We want to sell a robotic lawn mower from our own web shop, for people with gardens up to about 500 m². It stays inside a boundary wire and charges itself on the docking station we already have. That station has two sprung contacts for the mower's right flank, 80 mm apart along its length and 144 mm above the ground, and gives 21.4 V at 1.5 A. Plan on 30,000 a year. It will sell at about 600 euros, so it has to cost us under 200 to build.

It should cut at least 160 mm wide, at heights from 35 mm or lower up to 50 mm or higher, and leave no more than 50 mm uncut beside it along an edge. It must climb a 30% slope and go home when it rains. Give it an 18 V battery, about 35 W average draw and an hour of mowing per charge. It lives outdoors all season, so IP24. It has to pass EN 50636-2-107, and I want the blades standing within 2 s of someone pressing stop or lifting the mower.

Everything goes out by parcel, and every return costs us the margin. Keep the mower under 10 kg and within 600 × 450 × 260 mm, and the battery under 100 Wh so the carriers don't make trouble. It must survive an 0.8 m drop in its box. Customers should be able to change the blades, wheels and battery at home with ordinary hand tools, because I don't want a whole mower back for a worn part.

The designer's answer:

I start with the loads, at the 10 kg limit. On a 30% slope the weight pulls back with 98 × 0.287 = 28 N, and I allow a tenth of the weight, 10 N, for rolling in grass. A bump puts about 100 N on one wheel, three times its static share. If the cutter lands on a stone, it may carry the whole mower: 98 N, doubled to 200 N for the shock. For the parcel I take 50 g, which is 0.8 m of fall stopped in 16 mm, so the box's foam must give at least that much.

**Cutting close to the edge**

Two driven rear wheels and one front castor always stand on three points, and they steer by a difference in speed. A second castor would add cost and a fourth point that rocks.

The 50 mm strip decides where the cutter goes. With a 180 mm cut on the centre line, the wheels keep the side of the body away. The left skirt stands 186 mm out, and the wheel motors end 31 mm from the centre. Even pushed together they would leave 186 − 31 − 90 = 65 mm. A larger disc would close that gap, but it takes more of the 35 W. So I set the disc 86 mm to the right, ahead of the wheel. The right skirt is 215 mm out, which leaves 215 − 86 − 90 = 39 mm.

The castor swivels 345 mm ahead of the axle. Its axis is 165 mm from the cutter's, and the cutter's shield and the swinging castor wheel need 97 + 57 = 154 mm.

The wheels are 205 mm across the spikes. Larger ones would climb better, but the body's arch stands 15.5 mm above the tread, so a 250 mm wheel would make the mower 265 mm high, over the limit.

**Driving and cutting**

Each wheel needs 38 N × 0.1025 m / 2 = 1.9 N m on the slope. I buy a brushless planetary gearmotor rated at 2.5 N m, 4.5 N m peak, at 29 rpm, which gives 0.31 m/s. A 6901 bearing in a glass-filled nylon flange takes the wheel's side of the load, with a lip seal outside it. The wheel is PP-GF30 moulded round a sintered stainless hub, with a TPU tread moulded on. The nut clamps the steel hub against the shaft's step, so no plastic has to hold its preload.

For the cutter I weigh one rigid bar against small swinging blades. A bar hits a stone with the whole rotor behind it. Three swinging blades of under 4 g each fold back, and a customer can change them with a hex key. At 2,900 rpm each pulls 0.0033 kg × 0.072 m × (304 rad/s)² = 22 N on its screw. The disc sits directly on a bought 60 W motor (0.2 N m × 304 rad/s), so there is no belt to wear.

**Height by hand**

A motor for the cutting height would be convenient, but it would add cost against the 200 euro target. I use a dial. The blade motor stands in a nylon cup with an outer thread, and an acetal ring gear round the cup is the nut. A fine self-locking thread of 5 mm lead would need nine turns of the dial for 30 mm, and no scale could show that. With a lead of 60 mm and gears of 36 and 54 teeth, 30 mm takes 270°, so the dial reads directly.

The price is that the thread runs back. A sprung ball clicks every 5 mm and holds 0.17 N m at the dial without friction, against 0.07 N m from the cutter's weight. An upward push of about 38 N can therefore click the cutter higher. On a stone that spares the blades, but the customer may have to reset the height. A jolt that loads the thread with over 2.4 times the cutter's weight could click it lower; if friction doesn't prevent that in tests, the ball needs a stiffer spring. Posts under the lid keep the ring gear down.

**A dry box with moving parts in it**

I could seal the outer body, but its seam would have to run round wheel arches and a nose that takes knocks. Instead a tub and a lid form a sealed case, and the outer shells only cover it. They can be scratched or cracked without hurting a seal. A 3.5 mm sponge cord is squeezed to 2.3 mm round the rim by eleven screws. Each wheel drive sits on a gasket, the dial's spindle has an O-ring, and a bellows joins the sliding cup to the tub. The stop button works two Hall switches by a magnet through closed towers of the lid, so nothing pierces the case there.

The tub is PP-GF30, which is cheap, stiff and takes up hardly any water. The lid is PC-ABS, for toughness. The hood, body, wheel cover and nose band are ASA, for the sun. At 30,000 a year all of these are injection moulded, and I shape them to open in one direction where I can. The nose band's bays open downward and need no slide. The tub needs two, for the drives' seats, and the body one, for the contacts' recess.

**Power, leads and safety**

Five lithium-ion cells give 18 V × 2.5 Ah = 45 Wh. The pack stands in a bay behind the axle, over a hatch with four screws and its own gasket, so it is changed without lifting the lid. Two nickel-plated brass strips meet the station's contacts, and a diode keeps them dead away from it. Two stainless pins on the tail's deck sense rain.

Nine leads run to one main board, each plug with its own number of ways, so none fits a wrong socket. The blade motor's lead has a slack loop for the 30 mm of travel.

The stop button cuts the supply of all three motor bridges by wire. The castor drops 10 mm when the nose is lifted, and a Hall switch then cuts the blade's supply. Without supply, a relay shorts the blade motor's windings through 1 Ω, and each wheel motor has a relay that shorts its own.

**Assembly and repair**

The tub takes the gear tray, the cutter's motor, the drives, the castor, two boards and the wheels. The lid is built up aside with its shells, plugged in on long leads while it hangs over the tub, and screwed on from below. The right wheel's cover, underbody, dial, bellows, disc and battery follow. Each wheel comes off with a cap and a nut. The right skirt overlaps the front of the right wheel. In one piece with the body, it would hold the wheel in until the dial, the underbody, the rim screws and the lid with its shells were off, which is workshop work. So that part of the skirt is a cover, at the cost of one more mould. Its tongue stands behind the skirt's wall, and it drops out when two screws are undone from below. How hard a knock it takes is to be tested.

**Against the brief**

The model doesn't yet have one change that I call for below: rear wheels that drop when lifted and cut the blade's supply.

- Size: met, about 544 × 401 × 232 mm, or 242 mm high with the castor dropped, within 600 × 450 × 260 mm.
- Mass: met as drawn, 8.97 of 10 kg. The rear wheels' lift joints will add to it and have to be weighed in.
- Cut: met, 180 mm wide for at least 160, and 30 to 60 mm high for 35 to 50.
- Edge: met on the right side, 39 mm alongside for at most 50. Head-on to a wall more stays uncut, as the blades end about 147 mm behind the nose.
- Slope: met for torque, 1.9 of 2.5 N m. Grip on wet grass is to be tested. There is no parking brake, and with gear drag alone it could roll off downhill after a press on stop. So a relay shorts each wheel motor's windings; the creep that remains and the jolt on the gears are to be measured.
- Run time: met on paper, 45 Wh / 35 W = 1.3 h for the hour asked. The draw is an estimate, to be measured in grass.
- 500 m²: to be tested. An hour sweeps 0.31 × 0.18 × 3,600 = 200 m², overlaps included, and charging takes about two.
- Battery: met, 45 Wh, under 100.
- Station: met for spacing and height, strips 80 mm apart at 144 mm. Docking is to be tested: the strips are 4.8 mm high and lie about 17 mm inside the skirt's edge, so the station's contacts must reach that far in and meet them within 2.4 mm of mid-height.
- Boundary wire: to be tested. Its coils belong on the front board, which is drawn without them.
- Rain: the pins are there; the response is to be tested.
- IP24: to be tested.
- Blade stop and EN 50636-2-107: missed when the tail is lifted, otherwise to be tested. I expect about 1 s. Only the nose has a lift switch; a lifted tail does not stop the blades. Before release each rear wheel must also drop when lifted and cut the blade's supply, which adds cost. The moving joint, its seal and a deeper tub have to be worked out, as the wheel motors lie only 2 mm above its floor.
- Drop: to be tested. The mower ships at its lowest cut, against the dial's stop, and the box must also hold the cutter, or a fall on the roof drives it up through its travel.
- Home repair: met for blades, battery and both wheels, with a 3 mm hex key, screwdrivers and a 13 mm socket; the right wheel needs two more screws undone, for its cover.
- Cost: not costed, so under 200 euros isn't shown; pieces, moulds and assembly have to be priced before release. The hand dial, single castor, direct-driven disc and simple moulds serve it.

design.py (build123d, millimetres) builds the pieces and their assembly, and ends with product, the parts list, where each made piece names the folder of its shop programs. Its other words: bodies: what moves as one, the first standing still; joins: how the copies of a body hold; joints: a tree, each at 0 in the pose drawn; holds_by: the pair that keeps a setting, or hand, or load; lifted: off the floor for this move; stops: copies that meet at the end of a range; couples: gears, screws, belts and cables; followers: pushed along until they touch; rolls: how it runs on the floor; springs: their two ends; cables: drawn only; order: each copy with the way it comes from, and how far; show: about six seconds of the product at work; along: threaded on before the wire is fixed; slings: cloth or cord fast to two bodies; yearly: how many are made in a year; spec: the ratings, loads, sizes and flows of such a product; turn: leaves its place by turning; drives: what moves each axis; tools: tool points with their payload. Part 1 of 4:

FILE: design.py
import math
from functools import cache

from build123d import *

# Robotic lawn mower. x runs forward from the rear axle, y to the left, z up from the lawn.
# Shells and chassis pieces are drawn where they stand, round and repeated pieces about their own axis.

WALL, THIN, DRAFT = 3.5, 2.5, 1.5
SHUT_OFF = 3.5  # the lean of an edge along which the halves of a mould shut on each other
INSIDE, OUTSIDE = -1, 1  # corners. Between walls, the inside ones are rounded with half the wall

# Wheels
AXLE_Z = 102.5  # also the radius over the spikes
WHEEL_FACE, WHEEL_WIDTH = 180, 40
CENTRE_R, RIM_R, TREAD_R, RIM_KEYS = 84, 87.5, 93.5, 10
SPIKES, SPIKE_ROOT, SPIKE_TIP, SPOKES, WHEEL_TURN = 24, 8, 2.8, 5, -8.5
SPOKE_SLOT = [(28, -9, 3), (74, -6, 3), (74, 6, 3), (28, 9, 3)]
SPOKE_GAP = [(28, 0, 3), (66.5, -32, 3), (75.5, 0, 68), (66.5, 32, 3)]
DENT_DEEP, DENT_SLOPE = 9, 5  # their floors slope down toward the hub; the depth is taken on the axis
CAP_D, CAP_HIGH, CAP_LEDGE, CAP_NOTCH, HOOK_R, HOOK_WIDE = 40, 5.5, 3.5, 3.4, 17.4, 6
NUT_SEAT, WHEEL_HUB_AF, WHEEL_HUB_LONG, WHEEL_SPIGOT = 13.5, 20, 13, 16
WHEEL_HUB_Z = -NUT_SEAT - WALL - WHEEL_HUB_LONG

# Cutter and dial axes
CUT_X, CUT_Y = 204, -86
MODULE, PINION_TEETH, RING_TEETH, DIAL_ANGLE = 2, 36, 54, 174
GEAR_SPAN = MODULE * (PINION_TEETH + RING_TEETH) / 2
DIAL_X, DIAL_Y = CUT_X + GEAR_SPAN * math.cos(math.radians(DIAL_ANGLE)), CUT_Y + GEAR_SPAN * math.sin(math.radians(DIAL_ANGLE))
DIAL_R, DIAL_FOOT, DIAL_EDGE, DIAL_TOP, DIAL_ARMS = 44, 205.5, 217.5, 231.5, 5
SCALE_R, SCALE_THICK = 26.5, 2
SCALE_PIN, PRY_WIDE, PRY_DEEP = (0, 3 - SCALE_R), 6, 2  # a screwdriver reaches under the dial's cap through a groove on the far side
COVER_R, COVER_SCOOP = 58, (8, 5)  # the scoop for the fingers round the dial: wide, deep

# Hood. Flank rows: z, half width, nose. Crown rows: x, ledge z, ledge y, spine y, spine z, crown z, fall of the ledge.
BOW_X = 255  # where the straight sides turn into the nose
FLANK = [(100, 187, 436), (115, 184, 433), (130, 179.5, 428), (145, 173.5, 421), (160, 166, 410), (175, 156.5, 394), (190, 144.5, 372), (205, 130, 344), (220, 113, 310)]
CROWN = [(-110, 184, 90, 64, 171.5, 172, 0.02), (-60, 188.5, 90, 64, 175, 175.5, 0.02), (-10, 193, 90, 64, 178, 178.5, 0.02), (40, 197.5, 91, 64, 182, 183, 0.02),
         (90, 202, 96, 66, 195, 197, 0.03), (140, 204.5, 104, 76, 206, 208.5, 0.04), (190, 204, 110, 80, 207.5, 211, 0.04), (240, 199.5, 113, 82, 205.5, 209, 0.04),
         (290, 190, 113, 82, 197, 202, 0.05), (335, 176.5, 106, 76, 184.5, 191, 0.08), (375, 159.5, 94, 66, 168, 175, 0.14), (410, 137.5, 80, 55, 145.5, 152, 0.22), (442, 106, 66, 45, 113, 119, 0.3)]
HOOD_HALF = [(-95, 120.5, 62), (56, 120.5, 4), (79, 136, 10), (133, 190, 0), (460, 190, 0)]  # plan from the tail to the nose: x, y, radius
HOOD_EDGE = [(-130, 156.5, 0), (78, 174, 0), (100, 156.5, 0), (243, 156.5, 10), (254, 160, 10), (290, 155, 150), (321, 146, 4), (343, 121, 8), (392, 112.5, 200), (426, 109.5, 0), (470, 109.5, 0)]  # lower edge: x, z, radius
HOOD_BEAD = 1.6  # it stands proud along the lower edge of each flank and runs out up the wheel arch
BEAD_SIDE, BEAD_PLAN = [(70, 150, 0), (255, 150, 0), (249, 160.5, 0), (70, 160.5, 0)], [(83, 141, 0), (148, 190, 0), (120, 190, 0)]
COLLAR_BLEND = 20  # where the round cover's collar runs down the flank
BROW = [(43, 60), (43, 76), (36, 96)]  # the hood arches over each hump: radius, y
DECK_WINDOW = (-53, 88, -71, 71)
RAIN_NOTCH = (-110, -71, -60, -33)
HOOD_SEATS = [(295, -60, 178), (295, 60, 178), (150, 98, 186), (-20, -99, 176), (-20, 99, 176)]  # x, y, z of the screwed feet

# Body. Skirt rows: z, right, left, nose, rear.
SKIRT = [(15, 215.4, 186.4, 442.5, 56), (105, 213.5, 184.5, 437, 65)]
NOSE_SWELL = 0.05  # the nose is a little fuller at the skirt's foot, so that all the fins lean by 3 degrees
SHOULDER_SLOPE, BODY_TOP, BODY_GAP = 32, 160, 0.5
BODY_SIDE = [(90, 0, 0), (470, 0, 0), (470, 84, 0), (350, BODY_TOP, 0), (100, BODY_TOP, 0)]
BODY_OPENING = [(-20, -119, 0), (84, -119, 20), (149, -156, 28), (263, -156, 33), (350, -90, 5), (354, -112, 5), (410, -52, 30), (410, 52, 30), (354, 112, 5), (348, 95, 5), (291, 142, 44), (149, 142, 28), (99, 119, 20), (-20, 119, 0)]
SKIRT_EDGE = [(-40, 0, 0), (480, 0, 0), (480, 36, 0), (130, 36, 4), (107, 23, 4), (-40, 23, 0)]
SKIRT_TAPER, SKIRT_SHELF = [(40, -201, 0), (40, -230, 0), (190, -230, 0)], [(-230, 29.5), (-190, 47.5)]  # the right skirt draws in toward its wheel, above a sloping shelf (y, z)
WHEEL_COVER, WHEEL_COVER_FOOT, WHEEL_COVER_SEATS = (110, 162, -230, -197), 40, [(124, -201.5), (154, -201.5)]  # the tongue of the right wheel's cover: plan, lower edge, screws
ARCH_R, ARCH_LIP, ARCH_FOOT, ARCH_BEVEL = 118, 5, 153, (134, 1.5)  # the bevel on its inner side: where it starts, and its slope
ARCH_PLAN = [(0.5, 122, 1), (57, 122, 4), (76, 135, 4), (135, 135, 0), (135, 182, 0), (37, 182, 3), (0.5, 134, 1)]
BAND_FOOT, BAND_TOP, BAND_LIP = 36, 96.5, 7
BAND_SIDE = [(176, 10, 0), (480, 10, 0), (480, BAND_TOP, 0), (209, BAND_TOP, 8), (179, 61, 8)]  # its rear end leans by 3 degrees
BAND_SPRUE = (424, 6)
FIN_PITCH, FIN_RIGHT, FIN_BAYS, FIN_DEPTH, FIN_KNEE, FIN_CORNER = 18, -192, 19, 15, 58, 4
FIN_STUB, BAY_CORNER = 4, 5  # a fin's knee ends so far ahead of the back wall's rear face; the outer screws' bays are so round where the underbody comes close
CONTACT_X, CONTACT_Z, CONTACT_Y = (164, 244), 144, -197
CARRIER_BACK, CARRIER_FACE, CARRIER_WAIST = -167, -178, (186, 222, 2)  # the waist between the pods: from, to, deep
CARRIER = [(141, 129.5, 12), (180, 129.5, 10), (188, 134.5, 10), (210, 134.5, 10), (228, 120.5, 10), (269, 120.5, 9), (269, 156, 10), (141, 156, 12)]
CARRIER_SCREWS = (196, 212)
STRIP_LONG, STRIP_WIDE, STRIP_THICK, STRIP_LEG = 30, 4.8, 0.5, 12
STRIP_HOLE, STRIP_HOLES, TAB_LONG = 1.4, (2.4, STRIP_LEG - 3.4), 6.4  # each leg ends as a DIN 46244 tab 4.8 x 0.5
RECEPTACLE, LEAD_HOLE = (2.8, 6.6, 15), 9  # it passes through a hole in the body

# Lid
LID_PLAN = [(-99, -115, 58), (85, -115, 20), (150, -152, 25), (262, -152, 30), (386, -58, 30), (386, 58, 30), (290, 138, 40), (150, 138, 25), (100, 115, 20), (-99, 115, 58)]
RIM_Z, LID_FOOT, LID_FRONT, LID_TOP, CONSOLE_TOP = 134, 131.3, 152, 204, 212
DECK_Z, DECK_SLOPE, DECK_END = 167, 0.085, 78
DECK_SECTION = [(79, 0), (93, 22), (140, 22)]  # y, height over the deck
HUMP_R, HUMP_Z, HUMP_Y, HUMP_RIBS, HUMP_PITCH = 40, 146.5, 11, 4, 14
CONSOLE = [(77, -58, 8), (226, -58, 8), (226, 69, 34), (77, 69, 24)]
FRAME, KEYPAD, STOP = (81, 214, -27, 62), (136, 208, -21, 55), (88, 130, -20, 55)
CONSOLE_Y, FILM_THICK, STOP_TOP = 17.5, 0.2, 220
PLATFORM_TOP = CONSOLE_TOP - FILM_THICK
STOP_X, STOP_TRAVEL, STOP_SPRINGS_Y = (STOP[0] + STOP[1]) / 2, 4, (CONSOLE_Y - 22, CONSOLE_Y + 22)
STOP_SEAT, STOP_ROOF, STOP_SPIGOT = LID_TOP, 217.8, 8.6  # the ends of its springs
MAGNET, STOP_MAGNET_Z = (5, 3), 209.7  # at rest its south face is level with the two Hall elements
HALLS, HALL_POCKET, HALL_ROOF, HALL_WALL = [(STOP_X, CONSOLE_Y + side * 7) for side in (-1, 1)], (4.7, 2), 212, 1.3  # upright switches in two towers of the lid
SOUNDER_AT, SOUND_SLOT = (195, CONSOLE_Y), (194, 204, CONSOLE_Y - 9, CONSOLE_Y + 9)  # the keypad film spans the slot as a sealed diaphragm
LID_CORES = [(DECK_END, -89), (DECK_END, -60), (DECK_END, 50), (148, -92)]  # they hollow the wedges where the deck meets dial and console, and the dial the round cover
LID_SPRUE = (STOP_X + 13, CONSOLE_Y)
PLATFORM, DIGITS, WINDOW_RIM = (136, 208, -13, 48), (173, 189, 1.5, 33.5), (2.5, 1.2)  # the window's rim: wide, thick
KEYPAD_AT, DIGITS_X = ((KEYPAD[0] + KEYPAD[1]) / 2, (KEYPAD[2] + KEYPAD[3]) / 2), (DIGITS[0] + DIGITS[1]) / 2
KEY_X, KEY_PITCH = 149, 12
KEYS = [(KEY_X, CONSOLE_Y + KEY_PITCH * k) for k in (-1.5, -0.5, 0.5, 1.5)]
KEY_SLOT = (KEY_X - 8, KEY_X + 8, KEYS[0][1] - 7, KEYS[-1][1] + 7)  # wide enough for the film to give under a finger
FRAME_SEATS = [(x, y) for x in (146, 194) for y in (-19.5, 54.5)]
COVER_SEATS = [(CUT_X, CUT_Y - 44), (CUT_X + 44, CUT_Y)]
TRIM_SEAT_Z = 199
RAIN_PINS, RAIN_Z, RAIN_LONG, RAIN_BOSS_Z = [(-84, -40), (-84, -53)], 166.5, 16, 157
RAIN_DISH, RAIN_DEEP, RAIN_GLAND = (-89, -79, -57.5, -35.5), 1.5, (5.6, 0.75)  # both heads lie in one dish, each on an O-ring 3 x 1
GUTTER_Y, GUTTER_WIDE = 68, 8  # they drain the deck to the tail, under the hood
GROMMET_AT, GROMMET_PITCH = (285, -98), 4

# Screws for plastics: thread, pilot, clearance, boss
CASE, SMALL = (3.9, 3.1, 4.4, 8.5), (2.9, 2.3, 3.3, 6.5)

# Tub
FLOOR_Z, GROOVE_Z, CORD_D, EAR_OUT, EAR_WIDE, GUSSET_Z = 79, 129, 3.5, 8.5, 14, 112
EAR_EDGES = [(0, 0.82, False), (1, 0.6, True), (3, 0.2, True), (3, 0.52, True), (4, 0.5, False), (5, 0.62, True), (6, 0.2, True), (6, 0.82, True), (8, 0.24, False)]  # side of the plan, share along it, carries the body
BAY, BAY_TOP, BATTERY = (-78, -30, -59, 59), 132, (45, 115, 75)  # the bay's draft leads the pack onto the blades
BAY_X = (BAY[0] + BAY[1]) / 2
HATCH, HATCH_SCREWS = (-88, -20, -79, 79), [(BAY_X + x, y) for x in (-14, 14) for y in (-70, 70)]
HATCH_INSERT, HATCH_BOSS = (5, 8), 10
GASKET_THICK, GASKET_GAP, FOAM_THICK, FOAM_GAP = 1.5, 1.2, 3, 2  # free and squeezed; bosses that stand proud set the gaps
HATCH_Z, BATTERY_Z = FLOOR_Z - FOAM_GAP, BAY_TOP - BATTERY[2]
TERMINAL_SCREWS, TERMINAL_Z = [(BAY_X, -27), (BAY_X, 27)], 143
VENT_AT, USB_AT, PLUG_HOLE, SPRUE_AT = (225, 70), (185, 90), 12, (160, 10)
FLOOR_RIBS = [*[((x, -22), (x, 132.5)) for x in (170, 210, 250)], *[((170, y), (305, y)) for y in (-22, 20, 55, 105)], ((305, -112), (305, 117)), ((272, -22), (272, -137)),
              *[((x, -109.5), (x, 109.5)) for x in (26, 60, 105)], *[((26, y), (x, y)) for x, y in ((157, -75), (170, -32), (170, 60))], ((-28, -25), (26, -25)), ((-28, 25), (26, 25))]
CLEATS_X, CLEATS_Y, CLEATS_Z, FRONT_LEAD_D = (210, 250), 112, 95, 4  # forks that the front board's lead is pressed into
WALL_RIBS = {0: (0.75, 0.88), 1: (0.5,), 2: (0.2, 0.76), 3: (0.3, 0.55, 0.78), 5: (0.25, 0.5), 6: (0.25, 0.5, 0.75), 7: (0.5,), 8: (0.12, 0.26), 9: (0.3, 0.5, 0.7)}  # side of the plan: shares along it
UNDERBODY_SCREWS, UNDERBODY_FOOT, UNDERBODY_REAR = [(190, 122), (270, 122), (339, 76), (334, -77)], 42, 125
WELL_R, WELL_Z, RETAINER_SEAT, RETAINER_PCD = 48, 106, 85, 105
FOLDS, FOLD_R, FOLD_DEEP, FOLD_BEND, BELLOWS_WALL = 4, 35.8, 7.5, 2.2, 1
BEAD_D, BEAD_GAP, BEAD_R = 2, 1.55, (28.4, 45.8)  # the bellows' sealing beads: free, squeezed, and the lower and upper radius

# Wheel drives, measured outward from the centre line
SEAT_Y, SEAT_BORE, FLANGE, FLANGE_SCREWS = 124, 38, (67, 52), (52, 34)
ADAPTER_D, ADAPTER_THICK, ADAPTER_PCD, GEARBOX, WHEEL_MOTOR = 44, 5, 37, (32, 42), (36, 52)
GEARBOX_Y = SEAT_Y + GASKET_GAP + ADAPTER_THICK
SHAFT_D, BEARING, SEAL, BEARING_AT, SEAL_AT = 12, (24, 6), (22, 7), 2, 9.5  # bearing 6901 and lip seal 12 x 22 x 7
HUB_SEAT_D, HUB_SEAT_FLAT = 10, 4  # the nut clamps the hub against the shaft's step, with 6 N m

# Height adjuster, drawn at a cut of 40
CUT_Z, CUT_RANGE = 40, (-10, 20)
CUP_R, CUP_FOOT, CUP_TOP, KEY_WIDE, KEY_R, KEY_FOOT = 31, 57.5, 172, 4, 34.3, 84
CUP_GATE, PINION_GATE, GATE_ROOM = (17, 30), (-3.4, 0), 0.8  # the cup's gate by radius and angle. A pocket so deep in the piece next to it takes a gate's vestige
LEAD, STARTS, THREAD_R, NUT_R, NUT_Z, THREAD_ROWS, THREAD_WIDE = 60, 9, 33.6, 34, 150, 11, 32  # six teeth of the ring gear to a start, so all starts are alike
TRAY_Z, GEAR_Z, GEAR_WIDE, WEB_Z = 140, 147, 8, 149.5
TRAY_TOP = TRAY_Z + WALL
KEY_HEAD_R, KEY_HEAD_Z = 36, (120, TRAY_TOP - CUT_RANGE[1] - 0.1)  # run down onto the keys' heads, the ring gear is timed for the pinion at its upper stop
BUSH_FOOT, STUB_FOOT = 132, 126  # a push-on washer under the bush holds the pinion down on its detent
TRAY_POSTS = [(254, -122), (254, -48), (152, -44), (150, -116)]
DETENT_R, DETENTS, DETENT_HOLE, BALL_D, DETENT_FLOOR = 24, 8, 4, 6, 131  # a click every 5 mm of height; ball, gears and thread get silicone grease
DETENT_ANGLE, LUG_R, LUG_ARC, BLADE_LEAD_AT, BLADE_LEAD_D = 180, 27.3, 30, (212, -21), 6.2
SPINDLE_D, SPINDLE_AF, SPINDLE_TOP, SPINDLE_STEP = 14, 11, DIAL_TOP - CAP_HIGH - CAP_LEDGE, 211
SPINDLE_ROOM = 0.8  # between its shoulder and the lid, as the nylon swells
GLAND_D, GLAND_DEEP = 17.2, 3.8  # for an O-ring 13.5 x 2 on the spindle
SEAL_LEAD, SPINDLE_LEAD, GLAND_LEAD = 18, 2.5, 1.2  # the O-ring's lead-ins: their angle, and their length on the spindle and in the gland
HEIGHT_A_DEGREE = LEAD / 360 * PINION_TEETH / RING_TEETH
DIAL_RANGE = [h / HEIGHT_A_DEGREE for h in CUT_RANGE]
LUG_ANGLE = DETENT_ANGLE - 180 - sum(DIAL_RANGE) / 2  # so that the lug never passes the detent

# Cutter
BLADE_MOTOR, BLADE_MOTOR_PCD, BLADE_SHAFT, BLADE_FLAT = (48, 62), 35, 8, 3.5
DISC_HUB_AF, DISC_HUB_LONG, DISC_HUB_FLOOR, DISC_SPIGOT, DISC_SCREW_HOLE = 14, 8, 1.5, 10, 4.3
BLADES, PIVOT_R, BLADE, BLADE_EYE, BLADE_BEVEL = 3, 64, (35, 18, 0.8), 9.5, 20
SHOULDER_D, SHOULDER_LONG, DISC_R = 6, 1.1, 75
BLADE_INSERT, INSERT_HEAD, MOTOR_SEAL, SEAL_GROOVE = (5.6, 8.2), (8, 0.8), (42, 1.5), 1.15
DISC_Z = CUT_Z + SHOULDER_LONG + INSERT_HEAD[1]
SHIELD_R, SHIELD_TEETH, GUARD_R, GUARD_Z, GUARD_ANGLES, GUARD_FOOT = 97, 40, 109, 44, (236, 270, 304), 31.5
GUARD_WALL = SHIELD_R + 2.5  # inside, at its top
GUARD_INSIDE, GUARD_SLOTS = 50, ((87.5, 10), (64.5, 7))  # its floor reaches past the blades' inner ends; radius and count of each row of slots

# Castor
CASTOR_X, TRAIL, CASTOR_R, CASTOR_WIDE, CASTOR_DROP = 345, 24, 32, 32, 10
STEM_D, TOWER_D, TOWER_TOP, STEM_TOP, FORK_TOP, FORK_HALF, PIN_D = 10, 19.8, 108.5, 125, 76, 22, 6
SLEEVE_D, SLEEVE_FLANGE, SLEEVE_WAIST, SLEEVE_TOP = 13.5, 18, 94.5, 111
CLIP_Z = SLEEVE_TOP + CASTOR_DROP

# Boards: centre and underside, size, screw holes, and sockets (x, y, ways) from the centre
BOARD_THICK = 1.6
MAIN_AT, MAIN_SIZE, MAIN_HOLES = (98, 34, 96), (140, 120), [(x, y) for x in (-65, 65) for y in (-55, 0, 55)]
MAIN_SOCKETS = {"right wheel": (-61, -38, 8), "left wheel": (-61, -16, 10), "battery": (-61, 16, 6), "rain": (-61, 38, 3), "blade": (61, -33, 9),
                "charge": (61, -9, 2), "display": (61, 17, 12), "front": (50, 44, 7), "usb": (28, 52, 4)}  # no two are alike, so no lead fits another's socket
DISPLAY_AT, DISPLAY_SIZE, DISPLAY_SOCKET = (151, CONSOLE_Y, 196.9), (106, 52), (-19, 0, MAIN_SOCKETS["display"][2])
DISPLAY_HOLES = [(x, side * y) for x, y in ((-31, 12), (12, 21), (47, 21)) for side in (-1, 1)]
FRONT_AT, FRONT_SIZE, FRONT_HOLES, FRONT_SOCKET = (CASTOR_X, 0, 128), (24, 134), [(0, -46), (0, 46)], (0, 27, MAIN_SOCKETS["front"][2])
SOCKET_HIGH, PLUG_TOP, PIN_PITCH = 9.9, 17.6, 3  # Micro-Fit 3.0, keyed and latched; even numbers of ways stand in two rows, odd ones in one


def tan(degrees):
    return math.tan(math.radians(degrees))


def polar(r, degrees, x=0, y=0):
    return x + r * math.cos(math.radians(degrees)), y + r * math.sin(math.radians(degrees))


def oblong(x0, x1, y0, y1, r=0):
    return [(x0, y0, r), (x1, y0, r), (x1, y1, r), (x0, y1, r)]


def both_sides(half):
    """A whole plan from its left half, which is listed from the rear to the front."""
    return [(x, -y, r) for x, y, r in half] + half[::-1]


def on_side(corners, side):
    return corners if side > 0 else [(x, -y, r) for x, y, r in corners[::-1]]


def outline(corners, z=0, inset=0):
    """A closed wire through corners (x, y, radius), listed anticlockwise, moved inward by inset."""
    points, turns = [Vector(x, y, z) for x, y, _ in corners], []
    for k, b in enumerate(points):
        u, v = (b - points[k - 1]).normalized(), (points[(k + 1) % len(points)] - b).normalized()
        nu, nv, way = Vector(-u.Y, u.X), Vector(-v.Y, v.X), math.copysign(1, u.cross(v).Z)
        b += (nu + nv) * (inset / (1 + nu.dot(nv)))
        r = max(corners[k][2] - way * inset, 0.4) if corners[k][2] else 0
        start = b - u * (r * tan(u.get_angle(v) / 2))
        centre = start + nu * (way * r)
        turns.append((start, centre - (nu + nv).normalized() * (way * r), centre - nv * (way * r)) if r else (b,))
    edges = []
    for turn, after in zip(turns, turns[1:] + turns[:1]):
        edges += [Edge.make_three_point_arc(*turn)] if len(turn) > 1 else []
        edges.append(Edge.make_line(turn[-1], after[0]))
    return Wire(edges)


def slab(corners, z0, z1, inset=0, draft=DRAFT):
    """A prism that has the outline at z0 and narrows by its draft toward z1."""
    return Solid.make_loft([outline(corners, z0, inset), outline(corners, z1, inset + abs(z1 - z0) * tan(draft))], ruled=True)


def peg(d, z0, z1, draft=1.0, at=(0, 0)):
    """A round pin that is d across at z0 and narrows by its draft toward z1."""
    plane, high = Plane((*at, z0), z_dir=(0, 0, z1 - z0), x_dir=(1, 0, 0)), abs(z1 - z0)
    return Solid.make_cone(d / 2, d / 2 - high * tan(draft), high, plane) if draft else Solid.make_cylinder(d / 2, high, plane)


def brick(x0, x1, y0, y1, z0, z1):
    return Solid.make_box(abs(x1 - x0), abs(y1 - y0), abs(z1 - z0), Plane((min(x0, x1), min(y0, y1), min(z0, z1))))


def across(corners, inset=0, reach=260):
    """A side view (x, z, radius) drawn right across the mower."""
    return Solid.extrude(Face(Plane.XZ.offset(-reach) * outline(corners, 0, inset)), (0, -2 * reach, 0))


def turned(profile, axis=Axis.Z):
    """A solid of revolution from points (radius, place along the axis)."""
    points = [(r, 0, h) if axis.direction.Z else (0, h, r) for r, h in profile]
    return Solid.revolve(Face(Wire.make_polygon([axis.position + Vector(p) for p in points])), 360, axis)


def horseshoe(z, right, left, nose, rear, swell=0):
    """The mower's plan at height z: straight sides and a nose of two quarter ovals."""
    bows = [Edge.make_bezier((BOW_X, y, z), (BOW_X + (0.57 + swell) * (nose - BOW_X), y, z), (nose, 0.59 * y, z), (nose, 0, z)) for y in (-right, left)]
    back = Wire.make_polygon([(BOW_X, left, z), (rear, left, z), (rear, -right, z), (BOW_X, -right, z)], close=False)
    return Wire([*bows, *back.edges()])


def steepness(rows, k, column):
    """How much longer a step along the given column is than its share square to the surface."""
    a, b = rows[max(k - 1, 0)], rows[min(k + 1, len(rows) - 1)]
    return math.hypot(1, (b[column] - a[column]) / (b[0] - a[0]))


def drum(r, y0, y1):
    """A cylinder about the rear axle."""
    return Solid.make_cylinder(r, y1 - y0, Plane((0, y0, AXLE_Z), z_dir=(0, 1, 0), x_dir=(0, 0, -1)))


def hexagon(af):
    return [(*polar(af / math.sqrt(3), 60 * k), 0.6) for k in range(6)]


def keyed_hexagon(af):
    """With one corner cut off, so that it goes together one way only."""
    flat = af / 2 - 0.6
    return [(flat, side * (af - flat * math.sqrt(3)), 0.6) for side in (-1, 1)] + hexagon(af)[1:]


def arc_wall(r0, r1, middle, arc, z0, z1):
    """A stretch of ring, so many degrees long, about the angle middle."""
    section = Wire.make_polygon([(*polar(r, middle - arc / 2), z) for r, z in ((r0, z0), (r1, z0), (r1, z1), (r0, z1))])
    return Solid.revolve(Face(section), arc, Axis.Z)


def rib(a, b, thick, z0, z1, draft=0.5):
    """A drafted web from point a to point b of the plan, with its root at z0."""
    way = Vector(*b) - Vector(*a)
    return Pos(*a) * Rot(0, 0, math.degrees(math.atan2(way.Y, way.X))) * slab(oblong(0, way.length, -thick / 2, thick / 2), z0, z1, draft=draft)


def boss(screw, at, root, face):
    return peg(screw[3], face, root, -0.7, at)


def pilot(screw, at, face, floor):
    return peg(screw[1] + 0.1, face + math.copysign(0.2, face - floor), floor, 0.5, at)


def passage(screw, at, z0, z1):
    return peg(screw[2], z0, z1, 0, at)


def sharp(solid, way):
    """The edges along which two faces meet in a sharp INSIDE or OUTSIDE corner."""
    first, found = {}, []
    for face in solid.faces():
        for edge in face.edges():
            other = first.setdefault(edge, face)
            turn = face.normal_at(edge @ 0.5).cross(other.normal_at(edge @ 0.5))
            found += [edge] if way * turn.dot(edge % 0.5) > 0.3 else []
    return found


def blended(solid, way, radius, where=lambda point: True):
    """The solid with its sharp corners of one kind rounded, where their middle lies so."""
    return solid.solid().fillet(radius, [edge for edge in sharp(solid, way) if where(edge @ 0.5)])


def level(solid, *heights):
    """The edges that lie level at these heights."""
    return [edge for edge in solid.edges() for z in heights if all(abs((edge @ t).Z - z) < 0.001 for t in (0, 0.3, 1))]


def feet(solid, z):
    """The sharp corners round the posts that stand free on a face at this height."""
    on_face = level(solid, z)
    return [edge for edge in sharp(solid, INSIDE) if edge.is_closed and edge in on_face]


def height(solid, x, y):
    return max(point.Z for point, _ in solid.find_intersection_points(Axis((x, y, 0), (0, 0, 1))))


def on_board(at, points):
    return [(at[0] + x, at[1] + y) for x, y, *_ in points]


def helical(section, start, end, z):
    """A stretch of right-hand thread between two angles; section is (radius, height), and z its height at angle 0."""
    angles = [start + (end - start) * k / 6 for k in range(7)]
    return Solid.make_loft([Wire.make_polygon([(*polar(r, a), z + h + LEAD * a / 360) for r, h in section]) for a in angles])


def gear_face(teeth, turn, backlash=0.3):
    """Involute teeth of 20 degrees; a tooth points along the angle turn."""
    pitch = MODULE * teeth / 2
    base, tip, root = pitch * math.cos(math.radians(20)), pitch + MODULE, pitch - 1.25 * MODULE
    roll = lambda r: math.degrees(math.tan(a := math.acos(min(base / r, 1))) - a)
    half = lambda r: 90 / teeth - math.degrees(backlash / 4 / pitch) + roll(pitch) - roll(r)
    edges = []
    for a in (turn + 360 * k / teeth for k in range(teeth)):
        up, down = ([polar(r, a + way * half(r)) for r in (root, pitch, tip)] for way in (-1, 1))
        edges += [Edge.make_three_point_arc(*up), Edge.make_line(up[2], down[2]), Edge.make_three_point_arc(*down[::-1]), Edge.make_line(down[0], polar(root, a + 360 / teeth - half(root)))]
    return Face(Wire(edges))


def ears():
    """The screws round the sealed case: place, the point of the wall behind it, and whether the body is screwed on there too."""
    found = []
    for k, share, tall in EAR_EDGES:
        a, b = Vector(*LID_PLAN[k][:2]), Vector(*LID_PLAN[k + 1][:2])
        wall, out = a + (b - a) * share, (b - a).normalized().rotate(Axis.Z, -90)
        found.append((tuple(wall + out * EAR_OUT)[:2], tuple(wall - out * 1.5)[:2], tall))
    x, y, r = LID_PLAN[-1]
    return found + [(polar(r + EAR_OUT, side * 130, x + r, side * (y - r)), polar(r - 1.5, side * 130, x + r, side * (y - r)), False) for side in (-1, 1)]


def gussets(at, wall):
    """Two webs under an ear of the tub, one on each side of the screw's head"""
    way, y = Vector(*at) - Vector(*wall), (EAR_WIDE - THIN) / 2 - 0.1
    place = Pos(*wall) * Rot(0, 0, math.degrees(math.atan2(way.Y, way.X)))
    return [place * Solid.make_loft([outline(oblong(-4, reach, side * y - thick / 2, side * y + thick / 2), z) for reach, thick, z in ((way.length + 1, THIN - 0.1, RIM_Z - WALL + 0.5), (-2.5, 2, GUSSET_Z))], ruled=True)
            for side in (-1, 1)]


def nose_at(y, inset):
    """How far forward a line reaches that runs so far inside the skirt's crease."""
    _, right, left, nose, rear = SKIRT[1]
    plan = Solid.extrude(Face(horseshoe(0, right - inset, left - inset, nose - inset, rear)), (0, 0, 2))
    return round(max(p.X for p, _ in plan.find_intersection_points(Axis((0, y, 1), (1, 0, 0)))), 1)


@cache
def band_seats():
    """The screws of the nose band: one in each side panel and four in the bays between the fins."""
    _, right, left, _, _ = SKIRT[1]
    return [(235, 10 - right), (235, left - 9), *[(nose_at(y, 8), y) for y in (FIN_RIGHT + (k + 0.5) * FIN_PITCH for k in (5, 8, 12, 15))]]


# ---------------------------------------------------------------- Forms of the shells. An inset of 0 gives the skin, a wall's thickness the room behind it.

@cache
def flank(inset):
    wires = []
    for k, (z, half, nose) in enumerate(FLANK):
        half -= inset * steepness(FLANK, k, 1)
        wires.append(horseshoe(z - (inset if k == 0 else 0), half, half, nose - inset * steepness(FLANK, k, 2), -105 - inset))
    return Solid.make_loft(wires)


@cache
def crown(inset):
    wires, edge = [], 200
    for k, (x, ledge_z, ledge_y, spine_y, spine_z, top, fall) in enumerate(CROWN):
        down = inset * steepness(CROWN, k, 1)
        half = [(spine_y, spine_z - down), (ledge_y, ledge_z - down), (edge, ledge_z - down - fall * (edge - ledge_y)), (edge, 30)]
        sides = Wire.make_polygon([(x, y, z) for y, z in half] + [(x, -y, z) for y, z in half[::-1]], close=False)
        wires.append(Wire([Edge.make_three_point_arc((x, -spine_y, spine_z - down), (x, 0, top - down), (x, spine_y, spine_z - down)), *sides.edges()]))
    return Solid.make_loft(wires)


@cache
def hood_form(inset):
    dial_collar = peg(2 * (DIAL_R + 4.5 - inset * 0.55), 210 - inset, 178, -30, (DIAL_X, DIAL_Y))
    dial_collar &= across([(DIAL_X - 72, 170, 0), (BOW_X, 170, 0), (BOW_X, 225, 0), (DIAL_X + 18, 225, 0)], inset)  # it runs out toward the rear
    cover_collar = peg(2 * (COVER_R + 3.6 - inset * 0.72), 207 - inset, 162, -18, (CUT_X, CUT_Y))
    deck = slab(oblong(*DECK_WINDOW, 8), 150, 215, 1.8 - inset * THIN / WALL, -3)
    brows = [turned([(-r, side * y) for r, y in ((0, BROW[0][1]), *[(r - inset, y) for r, y in BROW], (0, BROW[-1][1]))], Axis((0, 0, HUMP_Z), (0, 1, 0))) for side in (-1, 1)]
    return ((crown(inset) + dial_collar) & flank(inset)).fuse(cover_collar, *brows) - deck


def hood_bead():
    return flank(-HOOD_BEAD) & across(BEAD_SIDE).fuse(*[slab(on_side(BEAD_PLAN, side), 155, 196, draft=1) for side in (-1, 1)])


def hood_drain():
    """A gap under the wall of the deck's window, ahead of the right gutter"""
    return slab(oblong(DECK_WINDOW[0] - 4, DECK_WINDOW[0] + 6, -GUTTER_Y - GUTTER_WIDE / 2, GUTTER_WIDE / 2 - GUTTER_Y), 150, DECK_Z - 1, draft=2)


def under_hood(lift=0):
    return across([(HOOD_EDGE[0][0], 0, 0), (HOOD_EDGE[-1][0], 0, 0), *HOOD_EDGE[::-1]], -lift)


def console_plan(rear):
    """The console's block, with its sloping back drawn out to the rear."""
    return [(x - rear * (x < STOP[0]), y, r) for x, y, r in CONSOLE]


def hood_windows(grown=0):
    """What is cut through the hood for console, dial, round cover and rain pins."""
    return [slab(console_plan(9), 150, 230, -2.2 - grown, 0), peg(2 * (DIAL_R + 1.6 + grown), 150, 230, 0, (DIAL_X, DIAL_Y)),
            peg(2 * (COVER_R + 1.3 + grown), 180, 230, 0, (CUT_X, CUT_Y)), slab(oblong(*RAIN_NOTCH, 3), 160, 200, -grown, 0)]


@cache
def skirt(inset):
    (z0, *foot), (z1, *crease) = SKIRT
    reach, down = 62, inset * 0.55
    rows = [(z0 - inset, *foot, inset), (z1 - down, *crease, inset), (z1 + reach * tan(SHOULDER_SLOPE) - down, *crease[:3], crease[3] + 13, reach + inset)]
    return Solid.make_loft([horseshoe(z, right - i, left - i, nose - i, rear + i, NOSE_SWELL * (z <= z0)) for z, right, left, nose, rear, i in rows], ruled=True)


def arch(side, inset):
    r, (y, slope) = ARCH_R - inset, ARCH_BEVEL
    y += 0.55 * inset
    roof = turned([(-r, side * y) for r, y in ((0, y - 20), (r - 20 * slope, y - 20), (r, y), (r, 250), (0, 250))], Axis((0, 0, AXLE_Z), (0, 1, 0)))
    plan = [(x, y, max(r, 1.9 * inset)) for x, y, r in ARCH_PLAN]
    return slab(on_side(plan, side), AXLE_Z + 1.5 - inset, 230, inset - 1.5, 1) & roof


def skirt_taper(inset):
    (y0, z0), (y1, z1) = SKIRT_SHELF
    over_shelf = Plane.YZ * slab([(y0, z0, 0), (y1, z1, 0), (y1, 140, 0), (y0, 140, 0)], 0, 200, -inset, 0)
    return slab(SKIRT_TAPER, SKIRT_EDGE[-1][1], 130, -inset, -1.2) & over_shelf


def carrier_pocket(grown=0):
    """The recess in the right flank, open upward, that the contact carrier stands in."""
    side = [*CARRIER[:-2], *[(x, BODY_TOP + 12, 0) for x, _, _ in CARRIER[-2:]]]
    screw_line = Axis((0, CARRIER_BACK + grown, CONTACT_Z - 2), (1, 0, 0))
    return (Plane.XZ * slab(side, -CARRIER_BACK - grown, 240, -1.2 - grown, -2)).rotate(screw_line, -0.7 * grown / WALL)  # draft on the inside


@cache
def body_form(inset):
    blocks = [skirt(inset) - skirt_taper(inset), flank(WALL + BODY_GAP + inset) & across(BODY_SIDE, inset), arch(1, inset), arch(-1, inset)]
    if inset == WALL:
        blocks = [blended(block, OUTSIDE, WALL / 2, lambda p: block.bounding_box().min.Z + 1 < p.Z and (p.Z < 135 or k > 0)) for k, block in enumerate(blocks)]
    return (blocks[0] + blocks[1]).fuse(*blocks[2:]) - carrier_pocket(inset)


def wheel_rooms(gap=0):
    """The room for the wheels, right across the mower. Its upright front leans by the shut-off's angle"""
    r, foot = ARCH_R - ARCH_LIP - gap, -10
    x, z = polar(r, SHUT_OFF, 0, AXLE_Z)
    return drum(r, -250, 250) + across([(-x, foot, 0), (x + (z - foot) * tan(SHUT_OFF), foot, 0), (x, z, 0), (-x, z, 0)], reach=250)


def under_body():
    """What is open below the body: the wheel rooms, the lawn, and the place of the nose band"""
    top, rooms = AXLE_Z + ARCH_R - ARCH_LIP, wheel_rooms()
    walls = [slab(oblong(rear, 140, -y, y), top + 1, ARCH_FOOT, draft=draft) for rear, y, draft in ((-30, ARCH_BEVEL[0] + 1, SHUT_OFF), (20, 139.5, 0))]
    return [rooms.cut(*walls), across(SKIRT_EDGE), across(BAND_SIDE)]


def deck_block(x0, x1, section, inset):
    """A stretch of the rear deck, which rises toward the front."""
    def wire(x):
        half = [(y + 0.55 * inset, DECK_Z + DECK_SLOPE * x + h - inset) for y, h in section]
        points = [(-half[-1][0], 120), *[(-y, z) for y, z in half[::-1]], *half, (half[-1][0], 120)]
        return Wire.make_polygon([(x + 0.05 * (DECK_Z + DECK_SLOPE * x - z), y, z) for y, z in points])
    return Solid.make_loft([wire(x0), wire(x1 - inset)], ruled=True)


def hump(side, inset):
    r, end = HUMP_R - 1.1 * inset, HUMP_Y + HUMP_RIBS * HUMP_PITCH
    profile = [(0, HUMP_Y - 4 + inset), (r - 3, HUMP_Y + inset), (r, HUMP_Y + 3 + 0.8 * inset)]
    for y in (HUMP_Y + k * HUMP_PITCH + 1 for k in range(1, HUMP_RIBS) if not inset):
        profile += [(r, y - 2.2), (r - 2, y - 1.2), (r - 2, y + 1.2), (r, y + 2.2)]
    profile += [(r, end - 3 - 0.8 * inset), (r - 4, end - inset), (0, end + 2 - inset)]
    return turned([(-r, side * y) for r, y in profile], Axis((0, 0, HUMP_Z), (0, 1, 0)))


@cache
def lid_form(inset):
    top, thin = LID_TOP - inset, inset * 2 / WALL
    gutters = [slab(oblong(-130, -50, side * GUTTER_Y - GUTTER_WIDE / 2, side * GUTTER_Y + GUTTER_WIDE / 2), 150, 180, -inset * THIN / WALL, -2) for side in (-1, 1)]
    tail = deck_block(-116, -58, [(100, 6.5)], inset).cut(*gutters)
    blocks = [deck_block(-115, DECK_END, DECK_SECTION, inset), tail, hump(1, inset), hump(-1, inset),
              Solid.make_loft([outline(console_plan(15), 140, inset - 2), outline(CONSOLE, top, inset)], ruled=True),
              peg(2 * (DIAL_R - 0.5 - inset), top, 140, -1.5, (DIAL_X, DIAL_Y)), peg(2 * (COVER_R - inset), top, 140, -4.5, (CUT_X, CUT_Y)),
              slab(oblong(*PLATFORM, 8), PLATFORM_TOP - inset, 190, inset, -DRAFT), *([peg(22, top, 140, -2, (DIAL_X + 40, CONSOLE[0][1] - 3))] if inset else []),
              *[peg(18 - 2 * inset, z - inset, 140, -2, (x, y)) for x, y, z in HOOD_SEATS if x > DECK_END]]  # hollow towers for the hood
    pockets = [*[peg(10 + 2 * thin, z - inset, 200, -1, (x, y)) for x, y, z in HOOD_SEATS if x < DECK_END],
               *[peg(7.4 + 2 * thin, TRIM_SEAT_Z - inset, LID_TOP + 1, -1, at) for at in FRAME_SEATS + COVER_SEATS]]
    return (brick(-120, 400, -170, 170, 110, LID_FRONT - inset).fuse(*blocks) & slab(LID_PLAN, LID_FOOT - 2 * inset, 215, inset, 1)).cut(*pockets)


def tub_towers():
    """Posts that stand high above the floor and are cored from below: x, y, top."""
    return [*[(*at, TRAY_Z) for at in TRAY_POSTS], *[(*at, FRONT_AT[2]) for at in on_board(FRONT_AT, FRONT_HOLES)]]


def retainer_screws(x=0, y=0):
    return [polar(RETAINER_PCD / 2, a, x, y) for a in (0, 120, 240)]


@cache
def tub_form(inset):
    outside = THIN + (RIM_Z - FLOOR_Z) * tan(DRAFT)
    hollows = [slab(oblong(*BAY, 5), FLOOR_Z - 1, BAY_TOP + inset, -inset, 1), peg(2 * (WELL_R + inset), FLOOR_Z - 1, WELL_Z + inset, 1, (CUT_X, CUT_Y)),
               *[peg(13 + 1.6 * inset, FLOOR_Z - 1, RETAINER_SEAT + 0.8 * inset, 2, at) for at in retainer_screws(CUT_X, CUT_Y)],
               *[peg(9 + 1.7 * inset, FLOOR_Z - 1, z - 15 + inset, DRAFT, (x, y)) for x, y, z in tub_towers()]]
    return slab(LID_PLAN, FLOOR_Z + inset, RIM_Z + 2 * inset, outside + inset, -DRAFT).cut(*hollows)


# ---------------------------------------------------------------- Shells

def make_hood():
    room = blended(hood_form(WALL), INSIDE, 6, lambda p: p.X < DECK_WINDOW[0] - 2)
    by_deck = lambda p: abs(p.Y) < BROW[1][1] - 1 and DECK_WINDOW[0] - 5 < p.X < DECK_WINDOW[1] + 2 and p.Z > DECK_Z
    by_flank = lambda p: abs(p.Y) > 104 and p.X < BOW_X and p.Z > 190
    with BuildPart() as hood:
        add(hood_form(0))
        fillet(hood.edges().sort_by_distance((CUT_X, CUT_Y - COVER_R - 15, 171))[0], COLLAR_BLEND)
        add(hood_bead())
        add(room, mode=Mode.SUBTRACT)
        add(slab(both_sides(HOOD_HALF), 90, 230, draft=0), mode=Mode.INTERSECT)
        add([under_hood(), skirt(-BODY_GAP), *hood_windows()], mode=Mode.SUBTRACT)
        add(hood_drain(), mode=Mode.SUBTRACT)
        fillet([edge for edge in sharp(hood.part, INSIDE) if (by_deck(edge @ 0.5) or by_flank(edge @ 0.5)) and room.distance_to(edge @ 0.5) < 0.01], THIN / 2)
        tops = [((x, y), z, height(crown(WALL / 2), x, y)) for x, y, z in HOOD_SEATS]
        add([boss(CASE, at, top, z) for at, z, top in tops])
        add([pilot(CASE, at, z, top - 1) for at, z, top in tops], mode=Mode.SUBTRACT)
    return hood.part


def make_body():
    with BuildPart() as body:
        add(body_form(0))
        add(body_form(WALL).cut(*[boss(CASE, at, BODY_TOP, BAND_TOP) for at in band_seats() + WHEEL_COVER_SEATS]), mode=Mode.SUBTRACT)  # bosses
        add([*under_body(), slab(BODY_OPENING, 60, 230, draft=0)], mode=Mode.SUBTRACT)
        creases = Compound(sharp(body_form(0), INSIDE))
        for radius, behind_carrier in ((WALL / 2, False), (1, True)):
            fillet([edge for edge in sharp(body.part, INSIDE) if creases.distance_to(edge @ 0.5) < 0.01 and (abs((edge @ 0.5).Y - CARRIER_BACK) < 0.01) == behind_carrier], radius)
        add([pilot(CASE, at, BAND_TOP, max(BAND_TOP + 10.2, height(body_form(WALL), *at) - 3)) for at in band_seats() + WHEEL_COVER_SEATS], mode=Mode.SUBTRACT)
        add([passage(CASE, at, BODY_TOP - 4, BODY_TOP + 1) for at, _, tall in ears() if tall], mode=Mode.SUBTRACT)
        with BuildSketch(Plane.XZ.offset(-CARRIER_BACK + 1)):  # for the carrier's screws and leads
            with Locations(*[(x, CONTACT_Z - 2) for x in CARRIER_SCREWS]):
                Circle(SMALL[2] / 2)
            with Locations(*[(x + STRIP_LONG / 2, CONTACT_Z - 1) for x in CONTACT_X]):
                Circle(LEAD_HOLE / 2)
        extrude(amount=-6, mode=Mode.SUBTRACT)
    return body.part


def make_wheel_cover():
    """The part of the skirt over the right wheel. It goes in from below, and its tongue stands behind the skirt's wall."""
    roof, behind = BAND_TOP - WALL, WALL + BODY_GAP
    with BuildPart() as cover:
        add(skirt(0) - skirt_taper(0))
        add(wheel_rooms(BODY_GAP), mode=Mode.INTERSECT)
        add(skirt(behind) & slab(oblong(*WHEEL_COVER), BAND_TOP, WHEEL_COVER_FOOT, draft=-1))
        add(wheel_rooms(BODY_GAP + WALL) & brick(50, 130, -230, -185, 0, 130) & body_form(WALL), mode=Mode.SUBTRACT)
        add(skirt(behind + THIN) & brick(106, 170, -230, -150, 0, roof), mode=Mode.SUBTRACT)
        add([slab(oblong(-150, 150, -WHEEL_FACE - 2, 240), 217, -10, draft=-SHUT_OFF), across(SKIRT_EDGE)], mode=Mode.SUBTRACT)
        add([passage(CASE, at, roof - 1, BAND_TOP + 1) for at in WHEEL_COVER_SEATS], mode=Mode.SUBTRACT)
    return cover.part


def band_envelope():
    return skirt(0) & across(BAND_SIDE, 0.3) & brick(100, 500, -250, 250, BAND_FOOT, BAND_TOP - 0.3)


def bay_plan(x, y):
    """The room between two fins, ahead of its back wall at x."""
    sides, set_back = (y + 0.75, y + FIN_PITCH - 0.75), any(y < seat < y + FIN_PITCH for _, seat in band_seats() if abs(seat) > 4 * FIN_PITCH)
    return [(u, v, BAY_CORNER if set_back and u < 500 and v == min(sides, key=abs) else 0) for u, v, _ in oblong(x + 2.2, 500, *sides)]


def band_room():
    """All that the lower half of the mould takes out of the nose band."""
    roof, left = BAND_TOP - WALL, FIN_RIGHT + FIN_BAYS * FIN_PITCH
    _, right_y, left_y, nose, rear = SKIRT[0]
    fins = range(FIN_RIGHT, left, FIN_PITCH)
    # the bays' back walls step round the nose, and stand clear of the screws' heads
    backs = [min([nose_at(min(max(0, y), y + FIN_PITCH), FIN_DEPTH + 1), *[x - 8 for x, seat in band_seats() if y < seat < y + FIN_PITCH]]) // 2 * 2 for y in fins]
    within = lambda p: p.Z > 21 and 101 < p.X < 499 and abs(p.Y) < 249
    under_roof = lambda wall: blended(skirt(wall) & brick(100, 500, -250, 250, 20, roof), OUTSIDE, wall / 2, within)
    bays = Compound([blended(slab(bay_plan(x, y), 20, roof, draft=0.55), OUTSIDE, THIN / 2, within) for x, y in zip(backs, fins)])
    mouths = [Plane.YZ * slab(oblong(y + 1.1, y + FIN_PITCH - 1.1, FIN_KNEE, BAND_TOP - BAND_LIP, FIN_CORNER), 100, 520, draft=0) for y in fins]
    pockets = bays - (brick(100, 520, -250, 250, BAND_TOP - BAND_LIP - FIN_CORNER - 1, 120) - under_roof(THIN)).cut(*mouths)
    steps = brick(100, 500, -250, 250, 20, roof).cut(*[slab(oblong(x, 520, y - 1, y + FIN_PITCH + 1), 19, roof + 1, draft=-0.55) for x, y in zip(backs, fins)])
    panels = under_roof(WALL) & blended(steps, OUTSIDE, THIN / 2, within)
    opening = Solid.make_loft([horseshoe(z, right_y - i, left_y - i, nose - i - n, rear) for z, i, n in ((10, FIN_DEPTH + 4.4, 2), (BAND_TOP + 2, FIN_DEPTH + 6.3, 4))], ruled=True)
    knees = Solid.make_loft([horseshoe(z, right_y - i, left_y - i, nose - i, rear, NOSE_SWELL / 2) for z, i in ((BAND_FOOT - 5, 12), (FIN_KNEE + 6, -1))], ruled=True)
    tips = [slab(oblong(max(pair) + FIN_STUB, 500, y - 4, y + 4), BAND_FOOT - 4, FIN_KNEE + 5, draft=0.55) for y, *pair in zip(fins[1:], backs, backs[1:]) if abs(y) > 2 * FIN_PITCH]
    return [pockets, panels, opening, Compound(tips) - knees]


def make_nose_band():
    with BuildPart() as band:
        add(band_envelope())
        for room in band_room():
            add(room, mode=Mode.SUBTRACT)
        add([peg(CASE[3], BAND_TOP, BAND_TOP - 1, 0, at) for at in (*band_seats(), BAND_SPRUE)])
        add([passage(CASE, at, BAND_TOP - 5, BAND_TOP + 1) for at in band_seats()], mode=Mode.SUBTRACT)
    return band.part


def hall_plan(x, y):
    return oblong(x - HALL_POCKET[0] / 2, x + HALL_POCKET[0] / 2, y - HALL_POCKET[1] / 2, y + HALL_POCKET[1] / 2, 0.4)

def make_lid():
    under, board_top, platform = LID_TOP - WALL, DISPLAY_AT[2] + BOARD_THICK, PLATFORM_TOP
    with BuildPart() as lid:
        seats = [(x, y, z) for x, y, z in HOOD_SEATS] + [(*at, TRIM_SEAT_Z) for at in FRAME_SEATS + COVER_SEATS]
        free = lambda p: p.Z > RIM_Z and all(math.dist(seat, p) > 7 for seat in seats)  # the screws' seats stay flat to their rims
        add(blended(lid_form(0), INSIDE, WALL / 2, free))
        add(blended(lid_form(WALL), OUTSIDE, WALL / 2, lambda p: free(p) and math.dist(p, (DECK_END, CONSOLE[0][1], 170)) > 8), mode=Mode.SUBTRACT)
        under_deck, cores = deck_block(60, DIAL_X, DECK_SECTION, WALL), [peg(20, under, RIM_Z, -5, at) for at in LID_CORES]
        add([*[core & under_deck for core in cores[:-1]], cores[-1]], mode=Mode.SUBTRACT)
        add([piece for at, wall, tall in ears() for piece in (peg(CASE[3] + 0.4, RIM_Z, BODY_TOP - WALL if tall else RIM_Z + 14, 0.7, at), rib(at, wall, THIN, RIM_Z, RIM_Z + 13))])
        add([pilot(CASE, at, RIM_Z, RIM_Z + 11.6) for at, _, _ in ears()] + [pilot(CASE, at, BODY_TOP - WALL, RIM_Z + 11.4) for at, _, tall in ears() if tall], mode=Mode.SUBTRACT)
        add([boss(SMALL, at, platform - 1.5 if at[0] > PLATFORM[0] else under + 1, board_top) for at in on_board(DISPLAY_AT, DISPLAY_HOLES)])
        add([boss(SMALL, at, LID_TOP - 1, platform - 0.5) for at in on_board(DISPLAY_AT, DISPLAY_HOLES) if at[0] < PLATFORM[0]])  # two of the board's bosses rise under the stop button
        add([pilot(SMALL, at, board_top, platform - 2.5) for at in on_board(DISPLAY_AT, DISPLAY_HOLES)], mode=Mode.SUBTRACT)
        for a in (45, 150, 225, 315):  # cross-shaped posts keep the ring gear down when the disc lands on a stone
            add([rib(polar(38, a, CUT_X, CUT_Y), polar(47, a, CUT_X, CUT_Y), 2.8, under + 1, WEB_Z + THIN + 0.4),
                 rib(polar(43, a - 7, CUT_X, CUT_Y), polar(43, a + 7, CUT_X, CUT_Y), 2.8, under + 1, WEB_Z + THIN + 1.4)])
        # stop button: spigots for its springs, and closed towers for its switches
        add([rib(polar(STOP_SPIGOT / 2, a, STOP_X, y), polar(-STOP_SPIGOT / 2, a, STOP_X, y), 1.8, LID_TOP - 1, LID_TOP + 3, 2) for y in STOP_SPRINGS_Y for a in (0, 90)])
        add([slab(hall_plan(*at), HALL_ROOF + HALL_WALL, LID_TOP - 1, -HALL_WALL, -1) for at in HALLS])
        add([room for at in HALLS for room in (slab(hall_plan(*at), HALL_ROOF, under - 1, draft=-1), slab(hall_plan(*at), under + 1.5, under - 0.5, draft=-35))], mode=Mode.SUBTRACT)
        # the dial's spindle finds its hole by a chamfer
        add(peg(SPINDLE_D + 8.5, LID_TOP - 1, SPINDLE_STEP, 1, (DIAL_X, DIAL_Y)))
        add([peg(GLAND_D, SPINDLE_STEP - GLAND_DEEP, SPINDLE_STEP + 1, -0.5, (DIAL_X, DIAL_Y)), peg(GLAND_D, SPINDLE_STEP - GLAND_LEAD, SPINDLE_STEP + 1, -SEAL_LEAD, (DIAL_X, DIAL_Y)),
             peg(SPINDLE_D + 0.4, under - 1, LID_TOP + 5, 0.5, (DIAL_X, DIAL_Y)),
             peg(SPINDLE_D, under + 2, under - 1, -30, (DIAL_X, DIAL_Y))], mode=Mode.SUBTRACT)
        add(peg(4.4, LID_TOP - 1, platform, 0.5, LID_SPRUE))  # stub of the sprue
        # rain sensor
        add([slab(oblong(*RAIN_DISH, 4), RAIN_Z + RAIN_DEEP, RAIN_Z - THIN, -2, -3), *[peg(7.5, RAIN_BOSS_Z, RAIN_Z - THIN, -1, at) for at in RAIN_PINS]])
        add([slab(oblong(*RAIN_DISH, 4), RAIN_Z, RAIN_Z + RAIN_DEEP + 1, draft=-10), *[peg(RAIN_GLAND[0], RAIN_Z - RAIN_GLAND[1], RAIN_Z + 1, 0, at) for at in RAIN_PINS],
             *[peg(3, RAIN_BOSS_Z - 1, RAIN_Z + 1, 0, at) for at in RAIN_PINS]], mode=Mode.SUBTRACT)
        add([peg(PLUG_HOLE, LID_FRONT - 4, LID_FRONT + 1, 0, GROMMET_AT), slab(oblong(*SOUND_SLOT, 4), platform - 4, platform + 1, draft=0),
             *[passage(CASE, (x, y), z - 4, z + 1) for x, y, z in HOOD_SEATS], *[passage(SMALL, at, TRIM_SEAT_Z - 4, TRIM_SEAT_Z + 1) for at in FRAME_SEATS + COVER_SEATS],
             slab(oblong(*KEY_SLOT, 6), platform - 4, platform + 1, draft=0), slab(oblong(*DIGITS, 2), platform - 4, platform + 1, draft=0),
             slab(oblong(*DIGITS, 2), platform - WINDOW_RIM[1], platform + 1, -WINDOW_RIM[0] - 0.2, 0)], mode=Mode.SUBTRACT)
        add(slab(oblong(DIGITS_X - 3, DIGITS_X + 3, DIGITS[2] - WINDOW_RIM[0] - GATE_ROOM, DIGITS[3] + WINDOW_RIM[0] + GATE_ROOM), platform - WINDOW_RIM[1], platform + 1, draft=0), mode=Mode.SUBTRACT)  # for the window's gate, either way round
    return lid.part


def seat_plane(side):
    """The face on the tub's side that a wheel drive is screwed to; z points outward."""
    return Plane((0, side * SEAT_Y, AXLE_Z), x_dir=(1, 0, 0), z_dir=(0, side, 0))


def flange_screws():
    return [(x * FLANGE_SCREWS[0] / 2, y * FLANGE_SCREWS[1] / 2) for x in (-1, 1) for y in (-1, 1)]


def wall_ribs():
    """Upright ribs that stiffen the tub's wall under the seal."""
    found = []
    for k, shares in WALL_RIBS.items():
        a, b = Vector(*LID_PLAN[k][:2]), Vector(*LID_PLAN[(k + 1) % len(LID_PLAN)][:2])
        inward = (b - a).normalized().rotate(Axis.Z, 90)
        found += [[tuple(a + (b - a) * share + inward * deep)[:2] for deep in (5.5, 15)] for share in shares]
    return found


def tub_skin():
    form = tub_form(0).solid()
    form = form.fillet(WALL / 2, level(form, BAY_TOP, WELL_Z))
    form = form.fillet(1.5 * WALL, form.faces().sort_by(Axis.Z)[0].outer_wire().edges())
    rim = slab(LID_PLAN, RIM_Z, GROOVE_Z - THIN, -THIN) - slab(LID_PLAN, FLOOR_Z, RIM_Z + 1, THIN + 2, 0)
    return blended(form + rim, INSIDE, THIN / 2, lambda p: p.Z > RETAINER_SEAT + 1)  # the retainer's seats stay flat to their rims


def tub_room():
    form, floor = tub_form(WALL).solid(), FLOOR_Z + WALL
    by_tower = lambda p: any(math.dist(p, (x, y, floor)) < 8 for x, y, _ in tub_towers())
    form = form.fillet(1.5 * WALL, level(form, BAY_TOP + WALL, WELL_Z + WALL))
    return blended(blended(form, OUTSIDE, WALL / 2, lambda p: p.Z < RIM_Z and not by_tower(p)), OUTSIDE, 0.8, by_tower)
